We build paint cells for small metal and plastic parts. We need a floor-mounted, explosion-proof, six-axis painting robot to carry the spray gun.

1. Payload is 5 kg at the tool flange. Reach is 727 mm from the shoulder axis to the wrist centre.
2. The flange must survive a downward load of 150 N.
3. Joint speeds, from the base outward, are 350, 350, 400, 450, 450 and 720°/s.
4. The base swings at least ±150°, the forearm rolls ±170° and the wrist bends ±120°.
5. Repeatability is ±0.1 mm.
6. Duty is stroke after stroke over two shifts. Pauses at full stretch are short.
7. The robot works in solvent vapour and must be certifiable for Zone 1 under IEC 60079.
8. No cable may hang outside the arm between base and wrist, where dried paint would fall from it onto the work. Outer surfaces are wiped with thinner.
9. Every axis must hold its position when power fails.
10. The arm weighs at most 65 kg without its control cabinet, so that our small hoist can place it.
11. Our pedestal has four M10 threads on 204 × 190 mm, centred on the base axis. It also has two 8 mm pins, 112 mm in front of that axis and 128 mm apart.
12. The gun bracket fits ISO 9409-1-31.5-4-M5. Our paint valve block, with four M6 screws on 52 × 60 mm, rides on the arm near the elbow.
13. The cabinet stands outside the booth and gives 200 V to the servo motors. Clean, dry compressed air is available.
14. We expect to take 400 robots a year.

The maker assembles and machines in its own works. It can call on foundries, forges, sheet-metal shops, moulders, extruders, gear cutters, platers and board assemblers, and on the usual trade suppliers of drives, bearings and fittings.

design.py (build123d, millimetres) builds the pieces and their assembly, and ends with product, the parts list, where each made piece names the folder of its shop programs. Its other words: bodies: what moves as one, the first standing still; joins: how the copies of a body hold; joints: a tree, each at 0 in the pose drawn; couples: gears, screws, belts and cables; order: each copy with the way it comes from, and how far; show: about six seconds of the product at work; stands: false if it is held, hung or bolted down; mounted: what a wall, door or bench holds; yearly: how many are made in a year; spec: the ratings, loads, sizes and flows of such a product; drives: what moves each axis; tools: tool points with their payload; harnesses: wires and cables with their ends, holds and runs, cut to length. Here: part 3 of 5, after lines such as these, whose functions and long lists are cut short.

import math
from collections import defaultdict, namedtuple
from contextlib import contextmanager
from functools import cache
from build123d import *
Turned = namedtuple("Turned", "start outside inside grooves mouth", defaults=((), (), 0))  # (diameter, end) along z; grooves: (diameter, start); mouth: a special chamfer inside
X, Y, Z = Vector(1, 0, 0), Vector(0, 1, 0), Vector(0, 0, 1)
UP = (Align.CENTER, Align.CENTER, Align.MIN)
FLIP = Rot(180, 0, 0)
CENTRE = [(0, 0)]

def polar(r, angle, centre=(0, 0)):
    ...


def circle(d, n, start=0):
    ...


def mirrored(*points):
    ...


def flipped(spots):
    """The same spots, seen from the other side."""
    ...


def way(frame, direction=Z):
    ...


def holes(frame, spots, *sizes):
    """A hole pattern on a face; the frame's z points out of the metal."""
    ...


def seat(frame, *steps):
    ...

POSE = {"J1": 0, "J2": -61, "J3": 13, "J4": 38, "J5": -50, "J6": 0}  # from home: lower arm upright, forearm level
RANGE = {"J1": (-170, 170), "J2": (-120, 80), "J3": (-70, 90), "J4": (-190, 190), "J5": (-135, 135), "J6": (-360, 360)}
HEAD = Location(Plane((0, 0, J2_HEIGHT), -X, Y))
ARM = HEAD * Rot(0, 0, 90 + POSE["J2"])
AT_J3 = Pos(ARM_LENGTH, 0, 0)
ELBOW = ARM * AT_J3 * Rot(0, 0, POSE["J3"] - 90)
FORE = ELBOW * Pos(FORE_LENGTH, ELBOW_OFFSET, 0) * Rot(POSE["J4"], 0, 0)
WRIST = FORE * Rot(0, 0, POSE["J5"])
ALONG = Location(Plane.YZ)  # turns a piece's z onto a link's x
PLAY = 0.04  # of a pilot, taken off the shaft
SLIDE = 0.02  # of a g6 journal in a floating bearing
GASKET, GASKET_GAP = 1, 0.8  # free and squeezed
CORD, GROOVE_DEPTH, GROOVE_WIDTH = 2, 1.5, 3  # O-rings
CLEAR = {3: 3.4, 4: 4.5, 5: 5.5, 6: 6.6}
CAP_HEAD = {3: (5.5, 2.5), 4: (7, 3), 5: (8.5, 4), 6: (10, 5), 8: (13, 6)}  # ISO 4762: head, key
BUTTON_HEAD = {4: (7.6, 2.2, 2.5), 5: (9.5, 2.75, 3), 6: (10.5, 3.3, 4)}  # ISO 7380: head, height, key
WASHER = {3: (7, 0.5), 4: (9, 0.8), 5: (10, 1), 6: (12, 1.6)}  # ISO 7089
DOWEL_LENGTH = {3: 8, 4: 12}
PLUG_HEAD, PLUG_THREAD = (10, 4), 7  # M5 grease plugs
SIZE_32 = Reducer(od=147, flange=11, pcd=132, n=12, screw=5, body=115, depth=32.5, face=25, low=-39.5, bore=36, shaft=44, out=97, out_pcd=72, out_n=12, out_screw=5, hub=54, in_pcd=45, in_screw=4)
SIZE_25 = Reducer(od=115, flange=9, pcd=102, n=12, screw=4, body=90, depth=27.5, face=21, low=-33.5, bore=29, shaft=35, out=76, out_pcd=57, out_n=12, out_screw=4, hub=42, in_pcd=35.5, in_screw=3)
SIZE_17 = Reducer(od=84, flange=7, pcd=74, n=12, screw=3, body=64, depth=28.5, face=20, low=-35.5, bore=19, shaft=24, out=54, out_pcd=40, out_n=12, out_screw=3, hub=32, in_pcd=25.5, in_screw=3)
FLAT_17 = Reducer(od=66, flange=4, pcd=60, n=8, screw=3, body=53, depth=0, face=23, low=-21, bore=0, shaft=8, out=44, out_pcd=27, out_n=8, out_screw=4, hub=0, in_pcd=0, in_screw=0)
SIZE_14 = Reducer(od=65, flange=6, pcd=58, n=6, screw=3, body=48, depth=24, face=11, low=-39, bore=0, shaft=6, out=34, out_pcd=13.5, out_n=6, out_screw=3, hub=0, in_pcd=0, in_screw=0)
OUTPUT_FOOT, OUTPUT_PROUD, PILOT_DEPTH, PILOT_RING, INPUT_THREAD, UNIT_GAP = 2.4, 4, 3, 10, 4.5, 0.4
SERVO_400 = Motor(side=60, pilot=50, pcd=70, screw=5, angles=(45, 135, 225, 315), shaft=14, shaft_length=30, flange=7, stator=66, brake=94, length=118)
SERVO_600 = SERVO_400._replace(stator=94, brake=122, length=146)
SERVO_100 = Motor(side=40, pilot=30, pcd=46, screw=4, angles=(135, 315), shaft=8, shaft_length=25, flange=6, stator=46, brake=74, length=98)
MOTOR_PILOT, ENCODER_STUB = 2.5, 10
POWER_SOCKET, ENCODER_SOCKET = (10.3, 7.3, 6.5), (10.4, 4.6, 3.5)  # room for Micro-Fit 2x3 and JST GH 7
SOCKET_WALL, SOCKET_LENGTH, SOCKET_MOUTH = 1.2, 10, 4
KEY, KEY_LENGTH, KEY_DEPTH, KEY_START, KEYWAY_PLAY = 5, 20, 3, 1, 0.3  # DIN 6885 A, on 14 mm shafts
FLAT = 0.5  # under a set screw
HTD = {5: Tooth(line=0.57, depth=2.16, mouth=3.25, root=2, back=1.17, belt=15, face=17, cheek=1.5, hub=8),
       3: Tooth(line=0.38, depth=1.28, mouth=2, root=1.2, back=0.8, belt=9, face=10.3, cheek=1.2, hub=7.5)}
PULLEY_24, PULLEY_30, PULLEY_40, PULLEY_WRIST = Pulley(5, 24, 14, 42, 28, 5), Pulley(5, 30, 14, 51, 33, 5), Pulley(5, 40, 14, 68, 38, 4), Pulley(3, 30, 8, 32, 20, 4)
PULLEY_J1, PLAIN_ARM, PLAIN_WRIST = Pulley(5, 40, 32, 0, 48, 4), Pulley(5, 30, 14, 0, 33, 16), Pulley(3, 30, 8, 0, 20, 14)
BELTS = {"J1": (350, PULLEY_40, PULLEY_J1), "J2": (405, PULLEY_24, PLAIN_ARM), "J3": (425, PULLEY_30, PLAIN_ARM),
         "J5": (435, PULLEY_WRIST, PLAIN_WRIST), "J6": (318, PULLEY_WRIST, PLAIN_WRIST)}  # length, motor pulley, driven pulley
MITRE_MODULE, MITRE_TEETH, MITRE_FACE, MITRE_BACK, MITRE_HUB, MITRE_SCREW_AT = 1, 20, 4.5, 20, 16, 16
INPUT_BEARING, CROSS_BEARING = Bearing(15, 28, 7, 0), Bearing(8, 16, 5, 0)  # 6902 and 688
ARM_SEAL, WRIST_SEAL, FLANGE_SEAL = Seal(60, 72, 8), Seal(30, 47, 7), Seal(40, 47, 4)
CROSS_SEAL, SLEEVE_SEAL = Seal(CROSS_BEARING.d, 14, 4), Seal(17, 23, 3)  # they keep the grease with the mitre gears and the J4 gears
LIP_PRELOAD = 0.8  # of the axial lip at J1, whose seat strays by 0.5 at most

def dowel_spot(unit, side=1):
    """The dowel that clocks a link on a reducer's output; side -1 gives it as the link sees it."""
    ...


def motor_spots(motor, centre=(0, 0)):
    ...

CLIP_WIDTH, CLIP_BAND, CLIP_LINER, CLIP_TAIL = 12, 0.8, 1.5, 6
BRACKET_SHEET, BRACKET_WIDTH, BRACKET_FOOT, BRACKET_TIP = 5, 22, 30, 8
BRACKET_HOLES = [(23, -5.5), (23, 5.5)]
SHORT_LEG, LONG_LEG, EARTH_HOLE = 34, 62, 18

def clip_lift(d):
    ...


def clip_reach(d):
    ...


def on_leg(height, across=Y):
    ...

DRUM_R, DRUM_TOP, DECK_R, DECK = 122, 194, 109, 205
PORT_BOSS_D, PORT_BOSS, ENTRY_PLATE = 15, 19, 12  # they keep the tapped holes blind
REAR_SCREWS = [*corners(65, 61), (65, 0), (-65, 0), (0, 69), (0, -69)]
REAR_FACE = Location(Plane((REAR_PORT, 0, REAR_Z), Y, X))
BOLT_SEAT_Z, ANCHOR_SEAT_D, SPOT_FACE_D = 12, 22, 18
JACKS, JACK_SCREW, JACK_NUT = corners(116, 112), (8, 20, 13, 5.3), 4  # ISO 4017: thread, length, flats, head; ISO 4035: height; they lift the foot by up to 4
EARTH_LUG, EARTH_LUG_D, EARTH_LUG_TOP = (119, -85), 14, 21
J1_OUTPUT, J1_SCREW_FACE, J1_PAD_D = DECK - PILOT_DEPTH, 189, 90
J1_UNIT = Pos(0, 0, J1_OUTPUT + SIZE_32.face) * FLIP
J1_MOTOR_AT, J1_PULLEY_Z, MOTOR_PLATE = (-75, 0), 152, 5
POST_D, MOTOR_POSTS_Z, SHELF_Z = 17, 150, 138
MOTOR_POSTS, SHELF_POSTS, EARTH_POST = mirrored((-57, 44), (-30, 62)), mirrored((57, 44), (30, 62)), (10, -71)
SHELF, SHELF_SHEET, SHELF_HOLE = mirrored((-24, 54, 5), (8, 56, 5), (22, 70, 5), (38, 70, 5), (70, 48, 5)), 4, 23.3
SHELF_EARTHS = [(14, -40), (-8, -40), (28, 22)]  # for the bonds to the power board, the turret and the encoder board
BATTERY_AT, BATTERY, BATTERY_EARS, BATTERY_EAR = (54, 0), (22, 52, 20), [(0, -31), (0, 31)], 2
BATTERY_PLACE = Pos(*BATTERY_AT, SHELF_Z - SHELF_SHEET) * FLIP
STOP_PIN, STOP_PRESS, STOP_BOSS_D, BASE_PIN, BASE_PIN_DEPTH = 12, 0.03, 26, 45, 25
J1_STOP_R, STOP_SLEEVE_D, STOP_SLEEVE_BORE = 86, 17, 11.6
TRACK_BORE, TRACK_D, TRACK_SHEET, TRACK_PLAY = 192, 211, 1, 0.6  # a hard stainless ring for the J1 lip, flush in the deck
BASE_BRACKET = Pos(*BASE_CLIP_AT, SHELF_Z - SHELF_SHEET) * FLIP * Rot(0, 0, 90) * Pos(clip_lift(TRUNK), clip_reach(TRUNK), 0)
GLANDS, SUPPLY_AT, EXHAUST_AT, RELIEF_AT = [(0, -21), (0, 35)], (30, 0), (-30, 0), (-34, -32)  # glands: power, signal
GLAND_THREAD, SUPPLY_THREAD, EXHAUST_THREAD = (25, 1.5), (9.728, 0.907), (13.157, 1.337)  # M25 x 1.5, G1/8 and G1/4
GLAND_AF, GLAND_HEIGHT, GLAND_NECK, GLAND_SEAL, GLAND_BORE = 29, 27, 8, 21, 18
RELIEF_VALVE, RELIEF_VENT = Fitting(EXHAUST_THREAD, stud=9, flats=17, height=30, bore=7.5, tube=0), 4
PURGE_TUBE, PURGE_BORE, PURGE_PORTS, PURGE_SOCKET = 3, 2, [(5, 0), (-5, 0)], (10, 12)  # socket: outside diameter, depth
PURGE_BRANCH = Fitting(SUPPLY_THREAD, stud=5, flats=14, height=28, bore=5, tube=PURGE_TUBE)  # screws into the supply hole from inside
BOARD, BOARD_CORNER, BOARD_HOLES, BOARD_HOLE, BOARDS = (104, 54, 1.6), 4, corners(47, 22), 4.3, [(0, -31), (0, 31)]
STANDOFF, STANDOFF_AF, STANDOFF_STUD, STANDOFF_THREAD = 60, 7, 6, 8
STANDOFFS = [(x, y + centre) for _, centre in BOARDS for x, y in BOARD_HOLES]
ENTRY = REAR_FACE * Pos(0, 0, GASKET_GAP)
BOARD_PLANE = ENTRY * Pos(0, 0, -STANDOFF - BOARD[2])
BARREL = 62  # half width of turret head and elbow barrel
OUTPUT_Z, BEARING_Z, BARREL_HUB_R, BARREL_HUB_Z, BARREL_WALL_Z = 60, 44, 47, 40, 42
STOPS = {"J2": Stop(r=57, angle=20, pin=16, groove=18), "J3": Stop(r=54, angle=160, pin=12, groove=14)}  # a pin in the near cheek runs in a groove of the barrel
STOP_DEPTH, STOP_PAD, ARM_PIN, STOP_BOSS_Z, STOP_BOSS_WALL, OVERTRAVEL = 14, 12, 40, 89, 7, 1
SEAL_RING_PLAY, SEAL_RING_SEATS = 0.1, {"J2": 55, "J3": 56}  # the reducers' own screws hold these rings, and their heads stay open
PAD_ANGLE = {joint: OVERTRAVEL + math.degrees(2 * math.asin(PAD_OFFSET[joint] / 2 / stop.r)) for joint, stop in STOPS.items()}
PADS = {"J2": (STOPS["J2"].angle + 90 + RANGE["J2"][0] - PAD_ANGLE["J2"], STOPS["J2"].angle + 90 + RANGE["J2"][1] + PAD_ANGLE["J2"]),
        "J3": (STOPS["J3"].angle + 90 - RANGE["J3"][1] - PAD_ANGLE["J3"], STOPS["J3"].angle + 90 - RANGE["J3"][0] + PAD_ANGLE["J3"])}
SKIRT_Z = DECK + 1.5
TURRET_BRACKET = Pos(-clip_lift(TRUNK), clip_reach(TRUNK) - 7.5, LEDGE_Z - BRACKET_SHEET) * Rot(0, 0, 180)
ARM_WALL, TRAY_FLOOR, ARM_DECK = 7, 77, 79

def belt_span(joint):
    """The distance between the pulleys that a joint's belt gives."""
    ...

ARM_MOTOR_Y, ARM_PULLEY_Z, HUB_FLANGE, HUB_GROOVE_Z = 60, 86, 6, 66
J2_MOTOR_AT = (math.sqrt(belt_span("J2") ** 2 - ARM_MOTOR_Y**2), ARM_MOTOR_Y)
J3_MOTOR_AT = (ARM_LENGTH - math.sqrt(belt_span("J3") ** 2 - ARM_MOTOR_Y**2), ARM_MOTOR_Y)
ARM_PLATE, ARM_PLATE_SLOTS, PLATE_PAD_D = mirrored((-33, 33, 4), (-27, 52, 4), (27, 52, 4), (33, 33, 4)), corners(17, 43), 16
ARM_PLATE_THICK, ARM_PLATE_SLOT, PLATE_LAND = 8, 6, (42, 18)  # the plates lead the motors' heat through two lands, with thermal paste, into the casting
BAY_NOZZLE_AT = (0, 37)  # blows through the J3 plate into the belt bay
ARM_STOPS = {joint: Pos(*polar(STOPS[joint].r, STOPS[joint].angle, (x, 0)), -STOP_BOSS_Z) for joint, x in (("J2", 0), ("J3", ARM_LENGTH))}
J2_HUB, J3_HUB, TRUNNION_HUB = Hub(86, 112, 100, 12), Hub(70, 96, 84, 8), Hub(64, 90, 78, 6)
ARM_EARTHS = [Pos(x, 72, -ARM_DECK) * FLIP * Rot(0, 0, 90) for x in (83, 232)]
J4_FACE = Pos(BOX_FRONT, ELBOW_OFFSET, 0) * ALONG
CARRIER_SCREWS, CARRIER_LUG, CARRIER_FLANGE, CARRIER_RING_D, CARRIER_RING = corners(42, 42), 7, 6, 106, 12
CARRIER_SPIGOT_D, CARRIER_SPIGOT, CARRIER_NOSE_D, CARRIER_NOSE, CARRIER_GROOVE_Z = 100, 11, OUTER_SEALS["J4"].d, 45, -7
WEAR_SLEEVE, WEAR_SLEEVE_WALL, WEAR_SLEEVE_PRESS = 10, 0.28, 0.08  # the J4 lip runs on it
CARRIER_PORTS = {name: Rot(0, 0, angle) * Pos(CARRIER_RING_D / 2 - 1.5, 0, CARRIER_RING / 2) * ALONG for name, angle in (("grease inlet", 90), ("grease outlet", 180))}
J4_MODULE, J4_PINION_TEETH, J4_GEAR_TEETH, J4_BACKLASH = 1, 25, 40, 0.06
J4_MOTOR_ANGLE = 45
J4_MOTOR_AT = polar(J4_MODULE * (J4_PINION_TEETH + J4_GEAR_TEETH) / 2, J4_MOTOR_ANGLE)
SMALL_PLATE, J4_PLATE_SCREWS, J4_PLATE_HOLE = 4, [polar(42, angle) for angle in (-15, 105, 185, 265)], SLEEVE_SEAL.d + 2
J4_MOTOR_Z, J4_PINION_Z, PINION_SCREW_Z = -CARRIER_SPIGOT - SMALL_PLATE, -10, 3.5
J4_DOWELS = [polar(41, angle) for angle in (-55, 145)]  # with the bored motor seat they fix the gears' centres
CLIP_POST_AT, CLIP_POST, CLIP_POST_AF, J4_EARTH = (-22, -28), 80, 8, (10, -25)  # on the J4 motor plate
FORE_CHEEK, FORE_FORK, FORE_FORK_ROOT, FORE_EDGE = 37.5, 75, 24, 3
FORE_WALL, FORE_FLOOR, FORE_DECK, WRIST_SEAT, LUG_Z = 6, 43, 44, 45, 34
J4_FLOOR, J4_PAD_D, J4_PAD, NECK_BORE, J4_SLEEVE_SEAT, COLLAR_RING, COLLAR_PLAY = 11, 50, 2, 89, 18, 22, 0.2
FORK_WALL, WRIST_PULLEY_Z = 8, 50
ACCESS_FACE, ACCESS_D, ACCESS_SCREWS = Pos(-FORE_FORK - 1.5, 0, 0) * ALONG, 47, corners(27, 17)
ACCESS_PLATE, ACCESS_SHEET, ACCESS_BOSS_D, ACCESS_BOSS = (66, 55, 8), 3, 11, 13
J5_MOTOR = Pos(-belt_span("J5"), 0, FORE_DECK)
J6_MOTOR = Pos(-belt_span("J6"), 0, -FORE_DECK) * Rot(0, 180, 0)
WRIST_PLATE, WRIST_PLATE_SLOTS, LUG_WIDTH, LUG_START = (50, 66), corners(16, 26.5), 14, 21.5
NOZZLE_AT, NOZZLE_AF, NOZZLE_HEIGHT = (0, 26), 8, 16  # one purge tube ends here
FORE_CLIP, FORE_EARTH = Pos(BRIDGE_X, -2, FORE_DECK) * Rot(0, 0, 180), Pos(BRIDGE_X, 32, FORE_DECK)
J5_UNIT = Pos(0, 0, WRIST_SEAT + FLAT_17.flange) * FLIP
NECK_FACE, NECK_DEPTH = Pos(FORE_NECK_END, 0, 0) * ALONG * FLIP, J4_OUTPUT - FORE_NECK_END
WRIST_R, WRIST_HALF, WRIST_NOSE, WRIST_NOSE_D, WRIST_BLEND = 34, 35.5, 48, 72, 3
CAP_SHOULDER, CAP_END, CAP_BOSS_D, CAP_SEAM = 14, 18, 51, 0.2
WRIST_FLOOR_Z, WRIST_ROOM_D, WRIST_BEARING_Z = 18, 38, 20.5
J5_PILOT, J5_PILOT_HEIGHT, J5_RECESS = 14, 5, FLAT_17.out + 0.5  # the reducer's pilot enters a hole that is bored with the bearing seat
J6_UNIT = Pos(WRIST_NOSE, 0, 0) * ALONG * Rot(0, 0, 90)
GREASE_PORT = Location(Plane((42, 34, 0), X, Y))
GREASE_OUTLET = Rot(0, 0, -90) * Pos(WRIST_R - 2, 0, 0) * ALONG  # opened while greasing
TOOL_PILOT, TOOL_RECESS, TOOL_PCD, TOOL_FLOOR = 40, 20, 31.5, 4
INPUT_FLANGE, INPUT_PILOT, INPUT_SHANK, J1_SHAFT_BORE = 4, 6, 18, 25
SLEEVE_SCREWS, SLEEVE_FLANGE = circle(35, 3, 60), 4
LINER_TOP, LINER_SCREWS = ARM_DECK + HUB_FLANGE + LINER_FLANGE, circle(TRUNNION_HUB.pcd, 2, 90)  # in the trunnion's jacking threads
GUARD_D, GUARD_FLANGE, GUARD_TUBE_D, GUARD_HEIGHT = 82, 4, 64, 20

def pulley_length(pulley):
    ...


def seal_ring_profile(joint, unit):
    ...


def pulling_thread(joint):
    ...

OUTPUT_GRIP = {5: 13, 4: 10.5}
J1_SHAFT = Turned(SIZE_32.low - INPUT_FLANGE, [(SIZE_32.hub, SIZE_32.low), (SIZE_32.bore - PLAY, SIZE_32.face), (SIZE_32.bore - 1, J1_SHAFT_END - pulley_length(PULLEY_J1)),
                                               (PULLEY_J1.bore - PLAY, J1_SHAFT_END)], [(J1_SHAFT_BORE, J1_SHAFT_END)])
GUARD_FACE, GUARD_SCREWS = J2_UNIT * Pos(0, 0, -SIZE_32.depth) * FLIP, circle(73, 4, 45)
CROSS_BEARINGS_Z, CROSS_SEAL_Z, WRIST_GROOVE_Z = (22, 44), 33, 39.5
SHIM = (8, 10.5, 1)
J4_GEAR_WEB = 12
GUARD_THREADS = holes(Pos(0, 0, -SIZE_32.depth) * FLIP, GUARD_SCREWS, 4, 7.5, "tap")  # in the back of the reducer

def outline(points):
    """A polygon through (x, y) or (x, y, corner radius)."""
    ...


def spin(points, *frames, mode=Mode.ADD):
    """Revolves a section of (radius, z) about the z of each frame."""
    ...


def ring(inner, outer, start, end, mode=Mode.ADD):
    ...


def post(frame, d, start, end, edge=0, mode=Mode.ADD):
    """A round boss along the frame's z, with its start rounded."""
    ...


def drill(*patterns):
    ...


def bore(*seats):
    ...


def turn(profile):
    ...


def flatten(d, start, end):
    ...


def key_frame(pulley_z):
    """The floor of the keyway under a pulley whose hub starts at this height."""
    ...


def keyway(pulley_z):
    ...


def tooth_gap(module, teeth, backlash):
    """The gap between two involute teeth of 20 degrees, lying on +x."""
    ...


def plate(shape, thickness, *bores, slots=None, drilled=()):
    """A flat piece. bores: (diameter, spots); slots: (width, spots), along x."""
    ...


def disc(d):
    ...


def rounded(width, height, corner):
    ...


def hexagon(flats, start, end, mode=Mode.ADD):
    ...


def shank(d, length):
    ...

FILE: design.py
def make_cap_screw(d, length, washer=False):
    head, key = CAP_HEAD[d]
    wide, thick = WASHER[d] if washer else (head, 0)
    under = [(wide / 2, 0), (wide / 2, thick)] if washer else []
    with BuildPart() as screw:
        spin([*shank(d, length - thick), *under, (head / 2, thick), (head / 2, thick + 0.9 * d), (head / 2 - 0.1 * d, thick + d), (0, thick + d)])
        hexagon(key, thick + 0.45 * d, thick + d, Mode.SUBTRACT)
    return screw.part


def make_button_screw(d, length):
    head, height, key = BUTTON_HEAD[d]
    with BuildPart() as screw:
        spin([*shank(d, length), (head / 2, 0), (head / 2, height, 0.85 * height), (0, height)])
        hexagon(key, 0.4 * height, height, Mode.SUBTRACT)
    return screw.part


def make_jack_screw():
    d, length, flats, height = JACK_SCREW
    with BuildPart() as screw:
        spin([*shank(d, length), (0, 0)])
        hexagon(flats, 0, height)
    return screw.part


def make_lock_nut():
    d, _, flats, _ = JACK_SCREW
    with BuildPart() as nut:
        hexagon(flats, 0, JACK_NUT)
        ring(0, d, 0, JACK_NUT, Mode.SUBTRACT)
    return nut.part


def make_set_screw():
    with BuildPart() as screw:
        spin([*shank(4, 4), (0, 0)])
        hexagon(2, -1.5, 0, Mode.SUBTRACT)
    return screw.part


def make_grease_plug():
    with BuildPart() as plug:
        spin([*shank(5, PLUG_THREAD), (PLUG_HEAD[0] / 2, 0), (PLUG_HEAD[0] / 2, PLUG_HEAD[1], 1), (0, PLUG_HEAD[1])])
        hexagon(3, 1.5, PLUG_HEAD[1], Mode.SUBTRACT)
    return plug.part


def make_standoff(d, flats, length):
    with BuildPart() as standoff:
        spin([*shank(d, STANDOFF_STUD), (0, 0)])
        hexagon(flats, 0, length)
        ring(0, d, length - STANDOFF_THREAD, length, Mode.SUBTRACT)
    return standoff.part


def make_dowel(d, length):
    with BuildPart() as pin:
        turn(Turned(0, [(d, length)]))
    return pin.part


def make_stop_pin(joint):
    with BuildPart() as pin:
        turn(Turned(0, [(STOPS[joint].pin, ARM_PIN)]))
        drill(pulling_thread(joint))
    return pin.part


def make_key():
    with BuildPart() as key:
        with BuildSketch():
            SlotOverall(KEY_LENGTH, KEY)
        extrude(amount=KEY)
    return key.part


def make_shim(inner, outer, thickness):
    return plate(disc(outer), thickness, (inner, CENTRE))


def make_snap_ring(size):
    with BuildPart() as piece:
        with BuildSketch():
            Circle(size.groove / 2)
            Circle(size.groove / 2 - size.width, mode=Mode.SUBTRACT)
            Rectangle(size.groove, size.gap, align=(Align.MIN, Align.CENTER), mode=Mode.SUBTRACT)
        extrude(amount=size.thick)
    return piece.part


def make_o_ring(spigot):
    with BuildPart() as cord:
        Torus(spigot / 2 - GROOVE_DEPTH + CORD / 2, CORD / 2)
    return cord.part


def make_shaft_seal(seal):
    r, outer, w = seal.d / 2, seal.od / 2, seal.width
    wall = w / 5
    with BuildPart() as piece:
        spin([(r + wall / 2, 0), (outer, 0), (outer, w), (outer - wall, w), (outer - wall, wall), (r + 1.5 * wall, wall), (r + 1.5 * wall, 0.8 * w), (r + wall / 2, 0.8 * w), (r, 0.65 * w), (r, 0.55 * w)])
    return piece.part


def make_face_seal(seal, gap):
    """Its ring sits in a bore, and its lip leans outward across the gap onto a flat face; drawn free."""
    r, outer, lip = seal.d / 2, seal.od / 2, -gap - LIP_PRELOAD
    with BuildPart() as piece:
        spin([(r, seal.width), (r, 0), (outer + 0.5, lip), (outer + 2, lip), (r + 2.5, 0), (outer, 0), (outer, seal.width)])
    return piece.part


def make_wear_sleeve():
    with BuildPart() as sleeve:
        ring(CARRIER_NOSE_D - WEAR_SLEEVE_PRESS, CARRIER_NOSE_D + 2 * WEAR_SLEEVE_WALL, 0, WEAR_SLEEVE)
    return sleeve.part


# ---- Bought: bearings
def bearing_ring(bearing, inner, outer):
    with BuildPart() as piece:
        ring(inner, outer, 0, bearing.width)
        if bearing.balls:
            with Locations((0, 0, bearing.width / 2)):
                Torus((bearing.d + bearing.od) / 4, (bearing.od - bearing.d) / 8 + PLAY / 2, mode=Mode.SUBTRACT)
    return piece.part


def make_outer_ring(bearing):
    section = 0.35 * (bearing.od - bearing.d)
    return bearing_ring(bearing, bearing.od - section if bearing.balls else bearing.d + section + 2 * PLAY, bearing.od)


def make_inner_ring(bearing):
    return bearing_ring(bearing, bearing.d, bearing.d + 0.35 * (bearing.od - bearing.d))


def make_balls(bearing):
    pitch = (bearing.d + bearing.od) / 2
    with BuildPart() as cage:
        ring(pitch - 1, pitch + 1, 0.4 * bearing.width, 0.6 * bearing.width)
        with Locations((0, 0, bearing.width / 2)), PolarLocations(pitch / 2, bearing.balls):
            Sphere((bearing.od - bearing.d) / 8)
    return cage.part


# ---- Bought: reducers
def output_threads(unit):
    return holes(Pos(0, 0, unit.face), circle(unit.out_pcd, unit.out_n), unit.out_screw, 1.75 * unit.out_screw, "tap")


def input_threads(unit):
    return holes(Pos(0, 0, unit.low) * FLIP, circle(unit.in_pcd, 6), unit.in_screw, INPUT_THREAD + 0.5)


def dowel_size(unit):
    return 4 if unit.out > SIZE_17.out else 3


def make_reducer_housing(unit):
    top = unit.face - OUTPUT_PROUD
    with BuildPart() as housing:
        turn(Turned(-unit.depth, [(unit.body, top)]))
        ring(0, unit.shaft + 2 * PLAY, -unit.depth, top, Mode.SUBTRACT)
        ring(unit.body, unit.od, 0, unit.flange)
        ring(0, unit.out + 2 * PLAY, OUTPUT_FOOT - UNIT_GAP, top, Mode.SUBTRACT)
        drill(holes(FLIP, circle(unit.pcd, unit.n), CLEAR[unit.screw], unit.flange))
        if unit == SIZE_32:
            drill(GUARD_THREADS)
    return housing.part


def make_reducer_output(unit):
    d = dowel_size(unit)
    with BuildPart() as output:
        turn(Turned(OUTPUT_FOOT, [(unit.out, unit.face)]))
        ring(0, unit.shaft + 2 * UNIT_GAP, OUTPUT_FOOT, unit.face - PILOT_DEPTH, Mode.SUBTRACT)
        if unit.bore:
            ring(0, unit.shaft + PILOT_RING, unit.face - PILOT_DEPTH, unit.face, Mode.SUBTRACT)
        if unit == FLAT_17:
            post(Location(), J5_PILOT - SLIDE, unit.face + J5_PILOT_HEIGHT, unit.face, 1)
        drill(output_threads(unit), holes(Pos(0, 0, unit.face), [dowel_spot(unit)], d, DOWEL_LENGTH[d] / 2, "flat"))
    return output.part

def make_reducer_input(unit):
    with BuildPart() as shaft:
        ring(unit.bore, unit.shaft, unit.low, unit.face - PILOT_DEPTH - UNIT_GAP)
        if unit.bore:
            ring(unit.shaft, unit.hub, unit.low, -unit.depth - UNIT_GAP)
            drill(input_threads(unit))
        else:
            flatten(unit.shaft, unit.low, -unit.depth - 1)
    return shaft.part


# ---- Bought: servo motors; the mounting face is z = 0
def socket_frame(motor, room):
    """The mouth of the power or the encoder socket."""
    z = -motor.brake + (8 if room == POWER_SOCKET else -7)
    return Location(Plane((SOCKET_MOUTH, motor.side / 2 + SOCKET_WALL + room[1] / 2, z), Z, X))


def motor_case(motor, start, end, room=None):
    with BuildSketch(Plane.XY.offset(-start)) as section:
        Rectangle(motor.side, motor.side)
        across = motor.pcd - CAP_HEAD[motor.screw][0] - 1.5
        Rectangle(across, across, 45, mode=Mode.INTERSECT)
    with BuildPart() as case:
        extrude(section.sketch, start - end)
        if room:
            with Locations(socket_frame(motor, room) * FLIP):
                Box(room[0] + 2 * SOCKET_WALL, room[1] + 2 * SOCKET_WALL, SOCKET_LENGTH, align=UP)
                Box(*room, align=UP, mode=Mode.SUBTRACT)
        ring(0, motor.shaft + 2 * PLAY, -motor.brake - ENCODER_STUB - 1, 0, Mode.SUBTRACT)
    return case.part


def make_motor_stator(motor):
    with BuildPart() as stator:
        with BuildSketch():
            RectangleRounded(motor.side, motor.side, 3)
            if len(motor.angles) == 2:
                Rectangle(motor.side, 2 * motor.side, 45, mode=Mode.INTERSECT)
        extrude(amount=-motor.flange)
        add(motor_case(motor, motor.flange, motor.stator))
        ring(0, motor.pilot, 0, MOTOR_PILOT)
        ring(0, motor.shaft + 2 * PLAY, -motor.flange, MOTOR_PILOT, Mode.SUBTRACT)
        ring(0, motor.side / 2 + 1, -motor.stator, -2 * motor.flange, Mode.SUBTRACT)
        drill(holes(Location(), motor_spots(motor), CLEAR[motor.screw], motor.flange))
    return stator.part


def make_motor_rotor(motor):
    with BuildPart() as rotor:
        ring(0, motor.shaft, -motor.brake - ENCODER_STUB, motor.shaft_length)
        ring(0, motor.side / 2, UNIT_GAP - motor.stator, -2 * motor.flange - UNIT_GAP)
        if motor.shaft == PULLEY_30.bore:
            keyway(ARM_PULLEY_Z - ARM_DECK)
        else:
            flatten(motor.shaft, 2 * MOTOR_PILOT, motor.shaft_length)
    return rotor.part


def make_motor_brake(motor):
    return motor_case(motor, motor.stator, motor.brake, POWER_SOCKET)


def make_motor_encoder(motor):
    return motor_case(motor, motor.brake, motor.length, ENCODER_SOCKET)


# ---- Bought: pulleys, belts and mitre gears
def pitch_radius(pulley):
    return pulley.pitch * pulley.teeth / math.tau


def hub_thread(bore, hub, z, d, angle=0):
    return holes(Rot(0, 0, angle) * Pos(hub / 2, 0, z) * ALONG, CENTRE, d, (hub - bore) / 2 + 2 * FLAT, "flat")


def set_screws(pulley):
    """The angle of each and the radius of its tip: one on a key, or one on a flat and a second square to it."""
    r = pulley.bore / 2
    return [(0, r + KEY - KEY_DEPTH)] if pulley.bore == PULLEY_30.bore else [(0, r - FLAT), (90, r)]


def pulley_threads(pulley):
    tooth = HTD[pulley.pitch]
    across = pulley.hub if pulley.screw_at < tooth.hub else 2 * (pitch_radius(pulley) - tooth.line)
    return [hub_thread(pulley.bore, across, pulley.screw_at, 4, angle) for angle, _ in set_screws(pulley)]


def make_pulley(pulley):
    tooth, length = HTD[pulley.pitch], pulley_length(pulley)
    r = pitch_radius(pulley) - tooth.line
    groove = [(r, -tooth.mouth), (r - tooth.depth, -tooth.root), (r - tooth.depth, tooth.root), (r, tooth.mouth)]
    rim = [polar(radius, 360 * k / pulley.teeth + math.degrees(width / 2 / radius)) for k in range(pulley.teeth) for radius, width in groove]
    with BuildPart() as wheel:
        ring(0, pulley.hub, 0, tooth.hub)
        extrude(Pos(0, 0, tooth.hub) * outline(rim), length - tooth.hub)
        if pulley.flange:
            ring(0, pulley.flange, tooth.hub, tooth.hub + tooth.cheek)
            ring(0, pulley.flange, length - tooth.cheek, length)
        bore(seat(FLIP, (pulley.bore, length)))  # H7, on an h6 shaft
        if pulley.bore == PULLEY_30.bore:
            Box(pulley.bore / 2 - KEY_DEPTH + KEY + KEYWAY_PLAY, KEY, length, align=(Align.MIN, Align.CENTER, Align.MIN), mode=Mode.SUBTRACT)
        drill(*pulley_threads(pulley))
    return wheel.part


def make_belt(joint):
    """In place round its pulleys: the motor's at the origin, the driven one on +x."""
    length, driver, driven = BELTS[joint]
    tooth, span, r1, r2 = HTD[driver.pitch], belt_span(joint), pitch_radius(driver), pitch_radius(driven)
    lean = math.asin((r2 - r1) / span)
    wrap, run = r1 * (math.pi / 2 - lean), span * math.cos(lean)

    def at(s, out):
        s %= length
        if s > length / 2:
            x, y = at(length - s, out)
            return x, -y
        if s > wrap + run:
            return polar(r2 + out, math.degrees((length / 2 - s) / r2), (span, 0))
        return polar(max(s - wrap, 0), math.degrees(lean), polar(r1 + out, 180 - math.degrees(min(s, wrap) / r1)))

    land, tip = PLAY - tooth.line, -tooth.line - 0.9 * tooth.depth
    section = [(-0.45 * tooth.mouth, land), (-0.45 * tooth.root, tip), (0.45 * tooth.root, tip), (0.45 * tooth.mouth, land)]
    with BuildPart() as belt:
        with BuildSketch():
            with BuildLine():
                a, b, c, d = (at(s, tooth.back) for s in (-wrap, wrap, wrap + run, -wrap - run))
                ThreePointArc(a, at(0, tooth.back), b)
                Line(b, c)
                ThreePointArc(c, at(length / 2, tooth.back), d)
                Line(d, a)
            make_face()
            add(outline([at(k * driver.pitch + u, out) for k in range(length // driver.pitch) for u, out in section]), mode=Mode.SUBTRACT)
        extrude(amount=tooth.belt / 2, both=True)
    return belt.part


def make_mitre_gear():
    """Its pitch cone has its tip at the origin."""
    r, side = MITRE_MODULE * MITRE_TEETH / 2, MITRE_MODULE * math.sqrt(0.5)
    toe = 1 - MITRE_FACE / (r * math.sqrt(2))
    heel = Plane((0, 0, 2 * r), (1, 0, -1), (1, 0, 1)) * tooth_gap(MITRE_MODULE, MITRE_TEETH * math.sqrt(2), J4_BACKLASH)
    with BuildPart() as gap:
        loft([scale(heel, k, about=(0, 0, 0), mode=Mode.PRIVATE) for k in (toe - 0.1, 1.05)])
    with BuildPart() as gear:
        crest, root = (r + side, r - side), (r - 2 * side, r + 2 * side)
        spin([(SIZE_14.shaft / 2, toe * root[1]), (toe * root[0], toe * root[1]), (toe * crest[0], toe * crest[1]), crest, (MITRE_HUB / 2, 2 * r - MITRE_HUB / 2), (MITRE_HUB / 2, MITRE_BACK), (SIZE_14.shaft / 2, MITRE_BACK)])
        with PolarLocations(0, MITRE_TEETH, 180 / MITRE_TEETH):
            add(gap.part, mode=Mode.SUBTRACT)
        drill(MITRE_THREAD)
    return gear.part


MITRE_THREAD = hub_thread(SIZE_14.shaft, MITRE_HUB, MITRE_SCREW_AT, 4)


# ---- Bought: clips, glands, unions and battery
def clip_loop(d):
    """The middle of a P-clip's loop, with z along the bundle; the clip's origin is under its screw."""
    return Pos(-clip_reach(d), 0, clip_lift(d)) * Rot(90, 0, 0)


def make_clip_band(d):
    with BuildPart() as band:
        extrude(outline(mirrored((-clip_reach(d), CLIP_WIDTH / 2), (CLIP_TAIL, CLIP_WIDTH / 2, 4))), 2 * CLIP_BAND)
        with Locations(clip_loop(d)):
            Cylinder(clip_lift(d), CLIP_WIDTH)
            Cylinder(d / 2 + CLIP_LINER, CLIP_WIDTH, mode=Mode.SUBTRACT)
        drill(holes(FLIP, CENTRE, CLEAR[5], 2 * CLIP_BAND))
    return band.part


def make_clip_liner(d):
    with BuildPart() as liner:
        with Locations(clip_loop(d)):
            Cylinder(d / 2 + CLIP_LINER, CLIP_WIDTH + 2)
            Cylinder(d / 2, CLIP_WIDTH + 2, mode=Mode.SUBTRACT)
    return liner.part


def make_gland(cable):
    with BuildPart() as gland:
        spin([(0, -GLAND_NECK), (GLAND_THREAD[0] / 2, -GLAND_NECK), (GLAND_THREAD[0] / 2, GLAND_HEIGHT, 3), (0, GLAND_HEIGHT)])
        hexagon(GLAND_AF, 0, 5)
        hexagon(GLAND_AF, 10, GLAND_SEAL)
        ring(0, GLAND_BORE, -GLAND_NECK, GLAND_SEAL - 8, Mode.SUBTRACT)
        ring(0, cable, 0, GLAND_HEIGHT, Mode.SUBTRACT)
    return gland.part


def fitting_body(fitting, hexagon_height):
    ring(0, fitting.thread[0], -fitting.stud, 0)
    hexagon(fitting.flats, 0, hexagon_height)


def make_air_union(fitting):
    with BuildPart() as union:
        fitting_body(fitting, fitting.height / 2)
        ring(0, fitting.flats - 1, 0, fitting.height)
        ring(0, fitting.tube, 4, fitting.height, Mode.SUBTRACT)
        ring(0, fitting.bore, -fitting.stud, 4, Mode.SUBTRACT)
    return union.part


def make_purge_branch():
    (width, depth), top = PURGE_SOCKET, PURGE_BRANCH.height
    with BuildPart() as branch:
        fitting_body(PURGE_BRANCH, top / 3)
        with BuildSketch(Plane.XY.offset(top)):
            SlotCenterPoint((0, 0), PURGE_PORTS[0], width)
        extrude(amount=-2 * top / 3)
        with BuildSketch(Plane.XY.offset(top - depth)):
            SlotCenterPoint((0, 0), PURGE_PORTS[0], PURGE_BORE)
        extrude(amount=-PURGE_TUBE, mode=Mode.SUBTRACT)
        ring(0, PURGE_BRANCH.bore, -PURGE_BRANCH.stud, top - depth, Mode.SUBTRACT)
        drill(holes(Pos(0, 0, top), PURGE_PORTS, PURGE_BRANCH.tube, depth, "flat"))
    return branch.part


def make_relief_valve():
    """Its poppet and spring are left undrawn."""
    r, vents = RELIEF_VALVE.flats / 2 - 0.5, RELIEF_VALVE.height / 2
    with BuildPart() as valve:
        fitting_body(RELIEF_VALVE, RELIEF_VALVE.height / 3)
        post(Location(), 2 * r, RELIEF_VALVE.height, 0, 2)
        ring(0, RELIEF_VALVE.bore, -RELIEF_VALVE.stud, vents + RELIEF_VENT, Mode.SUBTRACT)
        drill(*(holes(Rot(0, 0, angle) * Pos(r, 0, vents) * ALONG, CENTRE, RELIEF_VENT, 2 * r, "flat") for angle in (45, 135)))
    return valve.part


def make_purge_nozzle():
    with BuildPart() as nozzle:
        ring(0, 5, -SMALL_PLATE, 0)
        hexagon(NOZZLE_AF, 0, NOZZLE_HEIGHT)
        ring(0, PURGE_TUBE, 3, NOZZLE_HEIGHT, Mode.SUBTRACT)
        ring(0, PURGE_BORE, -SMALL_PLATE, 3, Mode.SUBTRACT)
    return nozzle.part


def make_battery():
    with BuildPart() as pack:
        add(plate(rounded(12, 2 * BATTERY_EARS[1][1] + 10, 4), BATTERY_EAR, (CLEAR[4], BATTERY_EARS)))
        extrude(rounded(*BATTERY[:2], 3), BATTERY[2])
    return pack.part


# ---- How the pieces go together
# Screws and set screws go in with a sealing threadlocker; those on the reducers are of class 12.9
# The faces on which a reducer, the J4 motor and its plate are bolted are sealed with liquid gasket
# The spur and mitre gears run in grease, which is renewed through one plug with the other open
PLACES, BODIES, ORDER = defaultdict(list), defaultdict(list), [[]]
JOINS, JOINTS, COUPLES, MOTORS, CLIPS = [], [], [], {}, {}
REDUCERS = {"Size 32 reducer": SIZE_32, "Size 25 reducer": SIZE_25, "Size 17 reducer": SIZE_17, "Flat reducer": FLAT_17, "Size 14 reducer": SIZE_14}
SERVOS = {"600 W motor": SERVO_600, "400 W motor": SERVO_400, "100 W motor": SERVO_100}
PULLEYS = {"Pulley 24": PULLEY_24, "Pulley 30": PULLEY_30, "Pulley 40": PULLEY_40, "J1 pulley": PULLEY_J1, "Wrist pulley": PULLEY_WRIST,
           "Plain arm pulley": PLAIN_ARM, "Plain wrist pulley": PLAIN_WRIST}
PLATE_SCREWS = {"J1 motor plate": ("Screw M5x12", "Washer screw M5x14"), "Arm motor plate": ("Screw M5x16", "Washer screw M5x20"),
                "Wrist motor plate": ("Screw M4x10", "Washer screw M4x14")}  # for the motor, and for the slots
NOZZLES = {"J3": BAY_NOZZLE_AT, "J6": NOZZLE_AT}
J4_PLATE_BACK = ELBOW * J4_FACE * Pos(0, 0, J4_MOTOR_Z)
# Each earth tag lies on bare metal under a screw of its own; its wire leaves along the frame's x
EARTHS = {"main earth": ("Base-1", "base", Pos(*EARTH_POST, SHELF_Z) * FLIP * Rot(0, 0, 60)),
          "board earth": ("Cable shelf-1", "base", Pos(*SHELF_EARTHS[0], SHELF_Z - SHELF_SHEET) * FLIP * Rot(0, 0, -30)),
          "base earth": ("Cable shelf-1", "base", Pos(*SHELF_EARTHS[1], SHELF_Z - SHELF_SHEET) * FLIP * Rot(0, 0, -45)),
          "screen earth": ("Cable shelf-1", "base", Pos(*SHELF_EARTHS[2], SHELF_Z - SHELF_SHEET) * FLIP * Rot(0, 0, -50)),
          "turret earth": ("Short bracket-1", "turret", TURRET_BRACKET * on_leg(EARTH_HOLE)),
          "shoulder earth": ("Lower arm-1", "lower arm", ARM * ARM_EARTHS[0]),
          "arm earth": ("Lower arm-1", "lower arm", ARM * ARM_EARTHS[1]),
          "elbow earth": ("J4 motor plate-1", "elbow", J4_PLATE_BACK * Pos(J4_EARTH) * FLIP * Rot(0, 0, 10)),
          "forearm earth": ("Forearm-1", "forearm", FORE * FORE_EARTH)}


def named(table, entry):
    return next(name for name, value in table.items() if value == entry)


def listed(vector):
    return [round(v, 5) for v in vector]


def fit(piece, body, *places):
    """Adds copies of a piece to a body and gives their names."""
    copies = [f"{piece}-{len(PLACES[piece]) + k + 1}" for k in range(len(places))]
    PLACES[piece] += places
    BODIES[body] += copies
    return copies


def put(copies, *moves):
    """A step of the order; the moves lead from the place outward."""
    route = {"path": [listed(move) for move in moves]} if len(moves) > 1 else {"from": listed(moves[0].normalized()), "travel": round(moves[0].length)} if moves else {}
    ORDER[-1].append({"put": copies, **route})


@contextmanager
def group(name, *moves):
    ORDER.append([])
    yield
    steps = ORDER.pop()
    ORDER[-1].append({"group": name, "steps": steps})
    put([f"@{name}"], *moves)


def mount(piece, body, frame, travel=0, **joins):
    """One copy that comes along its own z."""
    copy, = fit(piece, body, frame)
    put([copy], *([way(frame) * travel] if travel else []))
    JOINS.extend([copy, other, kind] for kind, other in joins.items())
    return copy


def screw(piece, body, frame, spots=CENTRE, *further):
    copies = fit(piece, body, *(frame * Pos(spot) for spot in spots))
    put(copies, way(frame) * 20, *further)
    return copies[0]


def hinge(name, on, moves, frame):
    limits = {"range": [angle - POSE[name] for angle in RANGE[name]]} if name in RANGE else {}
    JOINTS.append({"name": name, "type": "hinge", "on": on, "moves": moves, "at": listed(frame.position), "axis": listed(way(frame)), **limits})


def mount_bearing(name, frame, travel, outer, inner, housing=None):
    rings = fit(f"{name} outer ring", outer, frame) + fit(f"{name} inner ring", inner, frame)
    put(rings + (fit(f"{name} balls", outer, frame) if name in ("Arm bearing", "Wrist bearing") else []), way(frame) * travel)
    if housing:
        JOINS.append([rings[0], housing, "press"])
    return rings[1]


def mount_reducer(joint, unit, frame, housing_on, output_on, phase, ratio):
    name = named(REDUCERS, unit)
    parts = fit(f"{name} housing", housing_on, frame) + fit(f"{name} output", output_on, phase[0]) + fit(f"{name} input", f"{joint} input", phase[1])
    put(parts)
    COUPLES.append({"follows": f"{joint} input", "drive": joint, "ratio": ratio, "between": [parts[2], parts[ratio < 0]], "unit": True})
    return parts


def mount_dowel(unit, body, frame, output):
    d = dowel_size(unit)
    mount(f"Dowel {d}", body, frame * Pos(*dowel_spot(unit), unit.face - DOWEL_LENGTH[d] / 2), 30, press=output)  # an m6 pin, drawn at its nominal size


def mount_hub(piece, body, frame, travel, tip, z):
    """A gear, slid on with its set screw already started."""
    with group(f"{body} {piece}", way(frame) * travel):
        hub = mount(piece, body, frame)
        mount("Set screw", body, frame * Pos(tip + 4, 0, z) * ALONG, 25)
    return hub


def mount_key(pulley, body, frame):
    if pulley.bore == PULLEY_30.bore:
        mount("Key", body, frame * key_frame(0), 10)


def mount_pulley(pulley, body, frame):
    """Slid onto its shaft, where its set screws are tightened."""
    wheel = mount(named(PULLEYS, pulley), body, frame, -200 if pulley == PULLEY_J1 else 32)
    for angle, tip in set_screws(pulley):
        mount("Set screw", body, frame * Rot(0, 0, angle) * Pos(tip + 4, 0, pulley.screw_at) * ALONG, 20)
    return wheel


def mount_motor(joint, motor, body, frame, rotor):
    name = named(SERVOS, motor)
    parts = [copy for part in ("stator", "brake", "encoder") for copy in fit(f"{name} {part}", body, frame)] + fit(f"{name} rotor", f"{joint} rotor", rotor)
    put(parts)
    hinge(f"{joint} rotor", body, f"{joint} rotor", frame)
    MOTORS[joint] = (motor, frame, *parts)


def belt_line(joint, motor, axis):
    """The frames of a belt's two shafts on the motor's face, each turned so that its pulley meshes."""
    length, driver, driven = BELTS[joint]
    toward = axis.position - motor.position
    start = Location(Plane(motor.position, toward - way(motor) * toward.dot(way(motor)), way(motor)))
    return start, start * Pos(belt_span(joint), 0, 0) * Rot(0, 0, 180 / driven.teeth * (length // driver.pitch % 2))


def mount_belt_drive(joint, motor, body, frame, axis, shaft, carrier, slots, *moves):
    """A motor on its slotted plate, both pulleys and the belt. carrier: the plate and its place; slots: the frame and spots of its screws."""
    _, driver, driven = BELTS[joint]
    small, tooth = motor == SERVO_100, HTD[driver.pitch]
    motor_screw, plate_screw = PLATE_SCREWS[carrier[0]]
    lift = Pos(0, 0, WRIST_PULLEY_Z - FORE_DECK if small else ARM_PULLEY_Z - ARM_DECK)
    start, end = belt_line(joint, frame, axis)
    first, second = (driver, f"{joint} rotor", start * lift), (driven, shaft, end * lift)
    belt = {"put": fit(f"{joint} belt", body, start * lift * Pos(0, 0, tooth.hub + tooth.cheek + tooth.face / 2)), "in_place": "wound"}  # endless: looped over the motor pulley, slid onto the plain one and tensioned by the slots
    with group(f"{joint} motor", *moves):
        mount_motor(joint, motor, body, frame, start)
        mount(carrier[0], body, carrier[1], 40)
        screw(motor_screw, body, frame * Pos(0, 0, -motor.flange) * FLIP, flipped(motor_spots(motor)))
        mount_key(*first)
        wheels = [mount_pulley(*first)]
        if joint in NOZZLES:
            mount("Purge nozzle", body, frame * Pos(NOZZLES[joint]) * FLIP, 20)
    mount_key(*second)
    wheels.append(mount_pulley(*second))
    screw(plate_screw, body, *slots)
    ORDER[-1].append(belt)
    COUPLES.append({"follows": f"{joint} rotor", "drive": shaft, "between": wheels, "belt": belt["put"][0]})


def mount_clip(hold, size, body, frame, fastener, *moves):
    """A P-clip, closed round the harness after that is laid; its screw faces an opening."""
    parts = fit(f"Clip {size} band", body, frame) + fit(f"Clip {size} liner", body, frame)
    put(parts, *moves)
    screw(fastener, body, frame * Pos(0, 0, 2 * CLIP_BAND), CENTRE, moves[-1])
    CLIPS[hold] = (parts[1], frame * clip_loop(size))


def mount_spigot(piece, body, frame, spigot, groove):
    """A flange or trunnion, with the O-ring on its spigot."""
    with group(f"{piece} {len(PLACES[piece]) + 1}", way(frame) * 60):
        copy = mount(piece, body, frame)
        mount(f"O-ring {spigot - 2 * GROOVE_DEPTH:g}", body, frame * Pos(0, 0, groove + GROOVE_WIDTH / 2), -30)
    return copy


def close(cover, seal, body, face, screws, spots, grip, seal_place=Location()):
    """A gasket, a cover and its screws."""
    put(fit(seal, body, face * Pos(0, 0, GASKET_GAP / 2) * seal_place * Pos(0, 0, -GASKET / 2)), way(face) * 30)
    copy = mount(cover, body, face * Pos(0, 0, GASKET_GAP), 40)
    screw(screws, body, face * Pos(0, 0, GASKET_GAP + grip), spots)
    return copy


def build_j1():
    base = mount("Base", "base", Location())
    screw("Lock nut", "base", Pos(0, 0, BOLT_SEAT_Z), JACKS)  # each is first run onto its jack screw
    screw("Jack screw", "base", Pos(0, 0, JACK_SCREW[1]), JACKS)
    screw("Earth screw", "base", Pos(*EARTH_LUG, EARTH_LUG_TOP))
    mount("J1 seal track", "base", Pos(0, 0, DECK - TRACK_SHEET), 30, glue=base)
    pin = mount("Base stop pin", "base", Pos(J1_STOP_R, 0, DECK - BASE_PIN_DEPTH), 30, press=base)
    mount("Stop sleeve", "base", Pos(J1_STOP_R, 0, DECK), 30, press=pin)
    motor = Pos(*J1_MOTOR_AT, MOTOR_POSTS_Z - MOTOR_PLATE) * Rot(0, 0, -90)
    with group("turret", Z * 80):
        turret = mount("Turret", "turret", Location())
        put(fit("Short bracket", "turret", TURRET_BRACKET), X * 6, Z * -140)
        screw("Screw M4x12", "turret", TURRET_BRACKET * FLIP, BRACKET_HOLES)
        with group("J1 reducer", Z * -80):
            _, output, _ = mount_reducer("J1", SIZE_32, J1_UNIT, "turret", "base", (J1_UNIT, J1_UNIT), 81)
            mount("J1 input shaft", "J1 input", J1_UNIT, -130)
            screw("Screw M4x8", "J1 input", J1_UNIT * Pos(0, 0, J1_SHAFT.start) * FLIP, circle(SIZE_32.in_pcd, 6))
            mount_dowel(SIZE_32, "base", J1_UNIT, output)
        screw("Screw M5x20", "turret", J1_UNIT * Pos(0, 0, SIZE_32.flange), circle(SIZE_32.pcd, SIZE_32.n))
        mount("J1 seal", "turret", Pos(0, 0, SKIRT_Z), -80, press=turret)
    screw("Washer screw M5x20", "base", Pos(0, 0, J1_SCREW_FACE) * FLIP, circle(SIZE_32.out_pcd, SIZE_32.out_n))
    hinge("J1", "base", "turret", Pos(0, 0, DECK))
    hinge("J1 input", "base", "J1 input", Pos(0, 0, DECK))
    deck = Pos(0, 0, motor.position.Z)
    mount_belt_drive("J1", SERVO_400, "base", motor, Location(), "J1 input", ("J1 motor plate", deck), (deck * FLIP, MOTOR_POSTS), X * 20, Z * -200)
    under = Pos(0, 0, SHELF_Z - SHELF_SHEET)
    with group("shelf", Z * -300):
        mount("Cable shelf", "base", under)
        mount("J1 cable sleeve", "base", Pos(0, 0, SHELF_Z), 30)
        screw("Screw M4x8", "base", Pos(0, 0, SHELF_Z + SLEEVE_FLANGE), SLEEVE_SCREWS)
        mount("Battery", "base", BATTERY_PLACE, 30)
        screw("Screw M4x6", "base", BATTERY_PLACE * Pos(0, 0, BATTERY_EAR), BATTERY_EARS)
        mount("Long bracket", "base", BASE_BRACKET, 30)
        screw("Screw M4x10", "base", BASE_BRACKET * Pos(0, 0, BRACKET_SHEET), BRACKET_HOLES)
    screw("Screw M5x12", "base", under * FLIP, SHELF_POSTS)


def fill_barrel(joint, housing, body, barrel, cheek, unit, motor, ratio):
    """The reducer, support bearing, seals and stop pads of the shoulder or the elbow."""
    seat_z = Pos(0, 0, OUTPUT_Z - unit.face)
    shaft = belt_line(joint, motor, cheek)[1] * Pos(0, 0, -ARM_DECK) * seat_z
    mount_bearing("Arm bearing", barrel * FLIP * Pos(0, 0, BEARING_Z), -130, body, "lower arm", housing)
    mount("Arm snap ring", body, barrel * Pos(0, 0, -BEARING_Z), 130, snap=housing)
    with group(f"{joint} reducer", way(barrel) * 90):
        _, output, _ = mount_reducer(joint, unit, barrel * seat_z, body, "lower arm", (cheek * seat_z, shaft), ratio)
        if joint == "J2":
            mount("J2 guard", body, GUARD_FACE, 30)
            screw("Screw M4x10", body, GUARD_FACE * Pos(0, 0, GUARD_FLANGE), GUARD_SCREWS)
    holder = mount_spigot(f"{joint} seal ring", body, barrel, *seal_ring_profile(joint, unit).grooves[0])
    screw("Washer screw M5x30" if unit == SIZE_32 else "Washer screw M4x25", body, barrel * Pos(0, 0, SEAL_RING_SEATS[joint]), circle(unit.pcd, unit.n))
    mount(f"{joint} seal", body, barrel * Pos(0, 0, BARREL) * FLIP, -30, press=holder)
    mount("Arm seal", body, barrel * Pos(0, 0, -BARREL), -30, press=housing)
    for angle, side in zip(PADS[joint], (-1, 1)):
        facing = Rot(0, 0, angle + side * (90 - (PAD_ANGLE[joint] - OVERTRAVEL) / 2))
        mount(f"{joint} stop pad", body, barrel * Pos(*polar(STOPS[joint].r, angle), STOP_DEPTH - BARREL) * facing * FLIP, 20, glue=housing)
    return output, shaft


def close_fork(joint, cheek, unit, hub, servo, motor, output, shaft):
    """Ties the lower arm to the reducer on its far side and to the support bearing on its near side."""
    body, driven, large, top = "lower arm", f"{joint} input", unit == SIZE_32, Pos(0, 0, ARM_DECK + HUB_FLANGE)
    mount_dowel(unit, body, cheek * Pos(0, 0, OUTPUT_Z - unit.face), output)
    mount_spigot(f"{joint} drive flange", body, cheek, hub.spigot, HUB_GROOVE_Z)
    screw("Screw M5x20" if large else "Screw M4x16", body, cheek * Pos(0, 0, OUTPUT_Z + OUTPUT_GRIP[unit.out_screw]), circle(unit.out_pcd, unit.out_n))
    screw("Screw M5x14", body, cheek * top, circle(hub.pcd, hub.n))
    spindle = mount(f"{joint} input shaft", driven, shaft, -220)
    screw("Screw M4x8" if large else "Screw M3x8", driven, shaft * Pos(0, 0, unit.low - INPUT_FLANGE) * FLIP, circle(unit.in_pcd, 6))
    if large:
        mount("J2 guard lid", "turret", GUARD_FACE, 100, press="J2 guard-1")
    JOINS.append([mount_bearing("Input bearing", cheek * top * Pos(0, 0, -INPUT_BEARING.width), 40, body, driven), spindle, "press"])
    mount_spigot("Arm trunnion", body, cheek * FLIP, TRUNNION_HUB.spigot, HUB_GROOVE_Z)  # it slides into its bearing, which so floats
    screw("Screw M5x14", body, cheek * FLIP * top, circle(TRUNNION_HUB.pcd, TRUNNION_HUB.n))
    mount(f"{joint} stop pin", body, ARM * ARM_STOPS[joint], -45, press="Lower arm-1")
    mount("Trunnion liner", body, cheek * FLIP, 70)
    screw("Button screw M5x12", body, cheek * FLIP * Pos(0, 0, LINER_TOP), LINER_SCREWS)
    hinge(driven, body, driven, cheek * top)
    mount_belt_drive(joint, servo, body, motor, cheek, driven, ("Arm motor plate", motor), (motor * Pos(0, 0, ARM_PLATE_THICK), ARM_PLATE_SLOTS), way(motor) * 180)


def build_j2():
    motor = ARM * Pos(*J2_MOTOR_AT, ARM_DECK)
    inside = fill_barrel("J2", "Turret-1", "turret", HEAD, ARM, SIZE_32, motor, -81)
    put(fit("Lower arm", "lower arm", ARM), way(ARM, Vector(*polar(1, 20), 0)) * 220)
    hinge("J2", "turret", "lower arm", HEAD)
    close_fork("J2", ARM, SIZE_32, J2_HUB, SERVO_600, motor, *inside)


def build_j3():
    motor = ARM * Pos(*J3_MOTOR_AT, ARM_DECK)
    with group("elbow", way(ARM, X) * 200):
        inside = fill_barrel("J3", mount("Elbow housing", "elbow", ELBOW), "elbow", ELBOW, ARM * AT_J3, SIZE_25, motor, 81)
    hinge("J3", "lower arm", "elbow", ELBOW)
    close_fork("J3", ARM * AT_J3, SIZE_25, J3_HUB, SERVO_400, motor, *inside)

def build_j4():
    face, nose = ELBOW * J4_FACE, Pos(0, 0, CARRIER_NOSE)
    rolled, back = face * nose * Rot(0, 0, POSE["J4"]), J4_PLATE_BACK
    gear_place = face * nose * Pos(0, 0, SIZE_17.low - J4_GEAR_WEB)
    with group("forearm", way(face) * 120):
        carrier = mount("J4 carrier", "elbow", face)
        mount("J4 wear sleeve", "elbow", face * Pos(0, 0, CARRIER_RING), 50, press=carrier)
        with group("J4 reducer", way(face) * 60):
            _, output, _ = mount_reducer("J4", SIZE_17, face * nose, "elbow", "forearm", (rolled, face * nose), -50)
            gear = mount("J4 gear", "J4 input", gear_place, -20)
            screw("Screw M3x16", "J4 input", gear_place * FLIP, circle(SIZE_17.in_pcd, 6))
            mount_dowel(SIZE_17, "forearm", rolled, output)
        screw("Screw M3x12", "elbow", face * nose * Pos(0, 0, SIZE_17.flange), circle(SIZE_17.pcd, SIZE_17.n))
        mount("J4 cable sleeve", "forearm", rolled * Pos(0, 0, SIZE_17.face), 90)
        mount("O-ring 22", "forearm", rolled * Pos(0, 0, SIZE_17.face + GROOVE_DEPTH / 2 - COLLAR_PLAY), 30)
        with group("forearm and seal", way(face) * 70):
            forearm = mount("Forearm", "forearm", FORE)
            mount("J4 seal", "forearm", FORE * NECK_FACE * FLIP, -20, press=forearm)
        screw("Washer screw M3x16", "forearm", rolled * Pos(0, 0, SIZE_17.face + J4_FLOOR), circle(SIZE_17.out_pcd, SIZE_17.out_n))
        close("Access plate", "Access gasket", "forearm", FORE * ACCESS_FACE, "Button screw M4x10", ACCESS_SCREWS, ACCESS_SHEET)
        mount("O-ring 97", "elbow", face * Pos(0, 0, CARRIER_GROOVE_Z + GROOVE_WIDTH / 2), -30)
        for spot in J4_DOWELS:
            mount("Dowel 3", "elbow", back * Pos(spot), -20, press=carrier)
        with group("J4 motor plate", way(face) * -30):
            holder = mount("J4 motor plate", "elbow", back)
            mount("Sleeve seal", "elbow", back * Pos(0, 0, SMALL_PLATE - SLEEVE_SEAL.width), 20, press=holder)
        screw("Screw M4x12", "elbow", back * FLIP, flipped(J4_PLATE_SCREWS))
        screw("Clip post", "elbow", back * Pos(CLIP_POST_AT) * FLIP)
        for port in CARRIER_PORTS.values():
            screw("Outlet plug", "elbow", face * port)
    for spot in CARRIER_SCREWS:
        screw("Cover screw M5x14", "elbow", face * Pos(0, 0, CARRIER_FLANGE), [spot], way(face, (0, spot[1], 0)))
    hinge("J4", "elbow", "forearm", face * nose)
    hinge("J4 input", "elbow", "J4 input", face * nose)
    motor, rotor = (back * Pos(J4_MOTOR_AT) * Rot(0, 0, angle) for angle in (180, J4_MOTOR_ANGLE))
    with group("J4 motor", way(face) * -30, way(face, Vector(-4, -6, 0)), way(face) * -140):
        mount_motor("J4", SERVO_100, "elbow", motor, rotor)
        pinion = mount_hub("J4 pinion", "J4 rotor", rotor * Pos(0, 0, J4_PINION_Z - J4_MOTOR_Z), 30, SERVO_100.shaft / 2 - FLAT, PINION_SCREW_Z)
    screw("Screw M4x10", "elbow", motor * Pos(0, 0, -SERVO_100.flange) * FLIP, flipped(motor_spots(SERVO_100)), way(face, (-3, -3, 0)), way(face) * -120)
    COUPLES.append({"follows": "J4 rotor", "drive": "J4 input", "ratio": -J4_GEAR_TEETH / J4_PINION_TEETH, "between": [pinion, gear]})


def build_wrist():
    near, unit, tool = FORE * FLIP, WRIST * J6_UNIT, WRIST * J6_UNIT * Pos(0, 0, SIZE_14.face)
    with group("wrist housing", way(FORE, X) * 110):
        housing = mount("Wrist housing", "wrist", WRIST)
        mount("J5 seal", "wrist", WRIST * Pos(0, 0, WRIST_HALF) * FLIP, -20, press=housing)
    shaft = belt_line("J5", FORE * J5_MOTOR, FORE)[1] * Pos(0, 0, -FORE_DECK) * J5_UNIT
    with group("J5 reducer", way(FORE) * 50):
        _, output, _ = mount_reducer("J5", FLAT_17, FORE * J5_UNIT, "forearm", "wrist", (WRIST * J5_UNIT, shaft), -80)
        mount_dowel(FLAT_17, "wrist", WRIST * J5_UNIT, output)
    screw("Screw M3x10", "forearm", FORE * J5_UNIT * FLIP, circle(FLAT_17.pcd, FLAT_17.n))
    screw("Screw M4x14", "wrist", WRIST * Pos(0, 0, WRIST_FLOOR_Z) * FLIP, circle(FLAT_17.out_pcd, FLAT_17.out_n))
    mount_bearing("Wrist bearing", WRIST * FLIP * Pos(0, 0, WRIST_BEARING_Z), 50, "wrist", "forearm", housing)
    mount("Wrist shim", "wrist", WRIST * Pos(0, 0, WRIST_SEAL.width - WRIST_HALF), -40)
    mount("Wrist seal", "wrist", WRIST * Pos(0, 0, -WRIST_HALF), -40, press=housing)
    cross = belt_line("J6", FORE * J6_MOTOR, FORE)[1] * Pos(0, 0, -FORE_DECK)
    with group("cross shaft", way(near) * 60):
        trunnion = mount("Wrist trunnion", "forearm", near)
        mount("O-ring 50", "forearm", near * Pos(0, 0, WRIST_GROOVE_Z + GROOVE_WIDTH / 2), -30)
        mount("Cross seal", "forearm", near * Pos(0, 0, CROSS_SEAL_Z) * FLIP, 25, press=trunnion)
        inboard, outboard = (near * Pos(0, 0, z) for z in CROSS_BEARINGS_Z)
        with group("cross shaft and bearing", way(near) * -60):  # the bearing is pressed to the collar by its inner ring, and then into the trunnion by its outer ring
            spindle = mount("Cross shaft", "cross shaft", cross)
            rings = [mount_bearing("Cross bearing", inboard, 60, "forearm", "cross shaft", trunnion)]
        rings.append(mount_bearing("Cross bearing", outboard, 30, "forearm", "cross shaft", trunnion))  # pressed by both rings at once, with shaft and trunnion on a stepped anvil
        driver = mount_hub("Mitre gear", "cross shaft", cross, -20, SIZE_14.shaft / 2 - FLAT, MITRE_SCREW_AT)
        mount("Shim", "cross shaft", cross * Pos(0, 0, WRIST_PULLEY_Z - SHIM[2]), 30)
    JOINS.extend([ring, spindle, "press"] for ring in rings)  # on the cross shaft a js5 push fit, between its collar and the pulley
    screw("Screw M3x10", "forearm", near * Pos(0, 0, WRIST_SEAT + FLAT_17.flange), circle(FLAT_17.pcd, FLAT_17.n))
    meshed = unit * Rot(0, 0, 180 / MITRE_TEETH - POSE["J5"])
    with group("J6 reducer", way(unit) * 70):
        _, output, _ = mount_reducer("J6", SIZE_14, unit, "wrist", "flange", (unit, meshed), -50)
        follower = mount_hub("Mitre gear", "J6 input", meshed * Pos(0, 0, -WRIST_NOSE), -20, SIZE_14.shaft / 2 - FLAT, MITRE_SCREW_AT)
        mount_dowel(SIZE_14, "flange", unit, output)
    cap = mount("Wrist cap", "wrist", unit, 30)
    screw("Screw M3x20", "wrist", unit * Pos(0, 0, CAP_SHOULDER), circle(SIZE_14.pcd, SIZE_14.n))
    mount("Flange seal", "wrist", unit * Pos(0, 0, CAP_END) * FLIP, -20, press=cap)
    mount("Tool flange", "flange", tool, 30)
    screw("Screw M3x8", "flange", tool * Pos(0, 0, TOOL_FLOOR), circle(SIZE_14.out_pcd, SIZE_14.out_n))
    screw("Grease plug", "wrist", WRIST * GREASE_PORT)
    screw("Outlet plug", "wrist", WRIST * GREASE_OUTLET)
    hinge("J5", "forearm", "wrist", FORE)
    hinge("J6", "wrist", "flange", tool)
    hinge("J5 input", "forearm", "J5 input", FORE * Pos(0, 0, WRIST_SEAT))
    hinge("J6 input", "wrist", "J6 input", unit)
    hinge("cross shaft", "forearm", "cross shaft", near * Pos(0, 0, FORE_CHEEK))
    # The second mitre gear rides round the first as the wrist bends, so the J6 motor also turns one degree for each degree of J5
    COUPLES.append({"follows": "cross shaft", "drive": "J6 input", "ratio": -1, "between": [driver, follower]})
    for joint, motor, driven in (("J5", FORE * J5_MOTOR, "J5 input"), ("J6", FORE * J6_MOTOR, "cross shaft")):
        mount_belt_drive(joint, SERVO_100, "forearm", motor, FORE, driven, ("Wrist motor plate", motor), (motor * Pos(0, 0, SMALL_PLATE), WRIST_PLATE_SLOTS), way(motor) * 120)


def build_entry():
    mount("Entry gasket", "base", REAR_FACE * Pos(0, 0, (GASKET_GAP - GASKET) / 2), 30)
    with group("entry plate", way(ENTRY) * 100):
        mount("Entry plate", "base", ENTRY)
        for piece, spots in (("Power gland", GLANDS[:1]), ("Signal gland", GLANDS[1:]), ("Supply union", [SUPPLY_AT]), ("Air union", [EXHAUST_AT]), ("Relief valve", [RELIEF_AT])):
            screw(piece, "base", ENTRY * Pos(0, 0, ENTRY_PLATE), spots)
        screw("Purge branch", "base", ENTRY * Pos(SUPPLY_AT) * FLIP)
        screw("Standoff", "base", ENTRY * FLIP, STANDOFFS)
        for piece, spot in zip(("Power board", "Encoder board"), BOARDS):
            mount(piece, "base", BOARD_PLANE * Pos(spot), -30)
        on_bench = screw("Screw M4x8", "base", BOARD_PLANE * FLIP, STANDOFFS)
    return on_bench, screw("Button screw M6x20", "base", ENTRY * Pos(0, 0, ENTRY_PLATE), REAR_SCREWS)
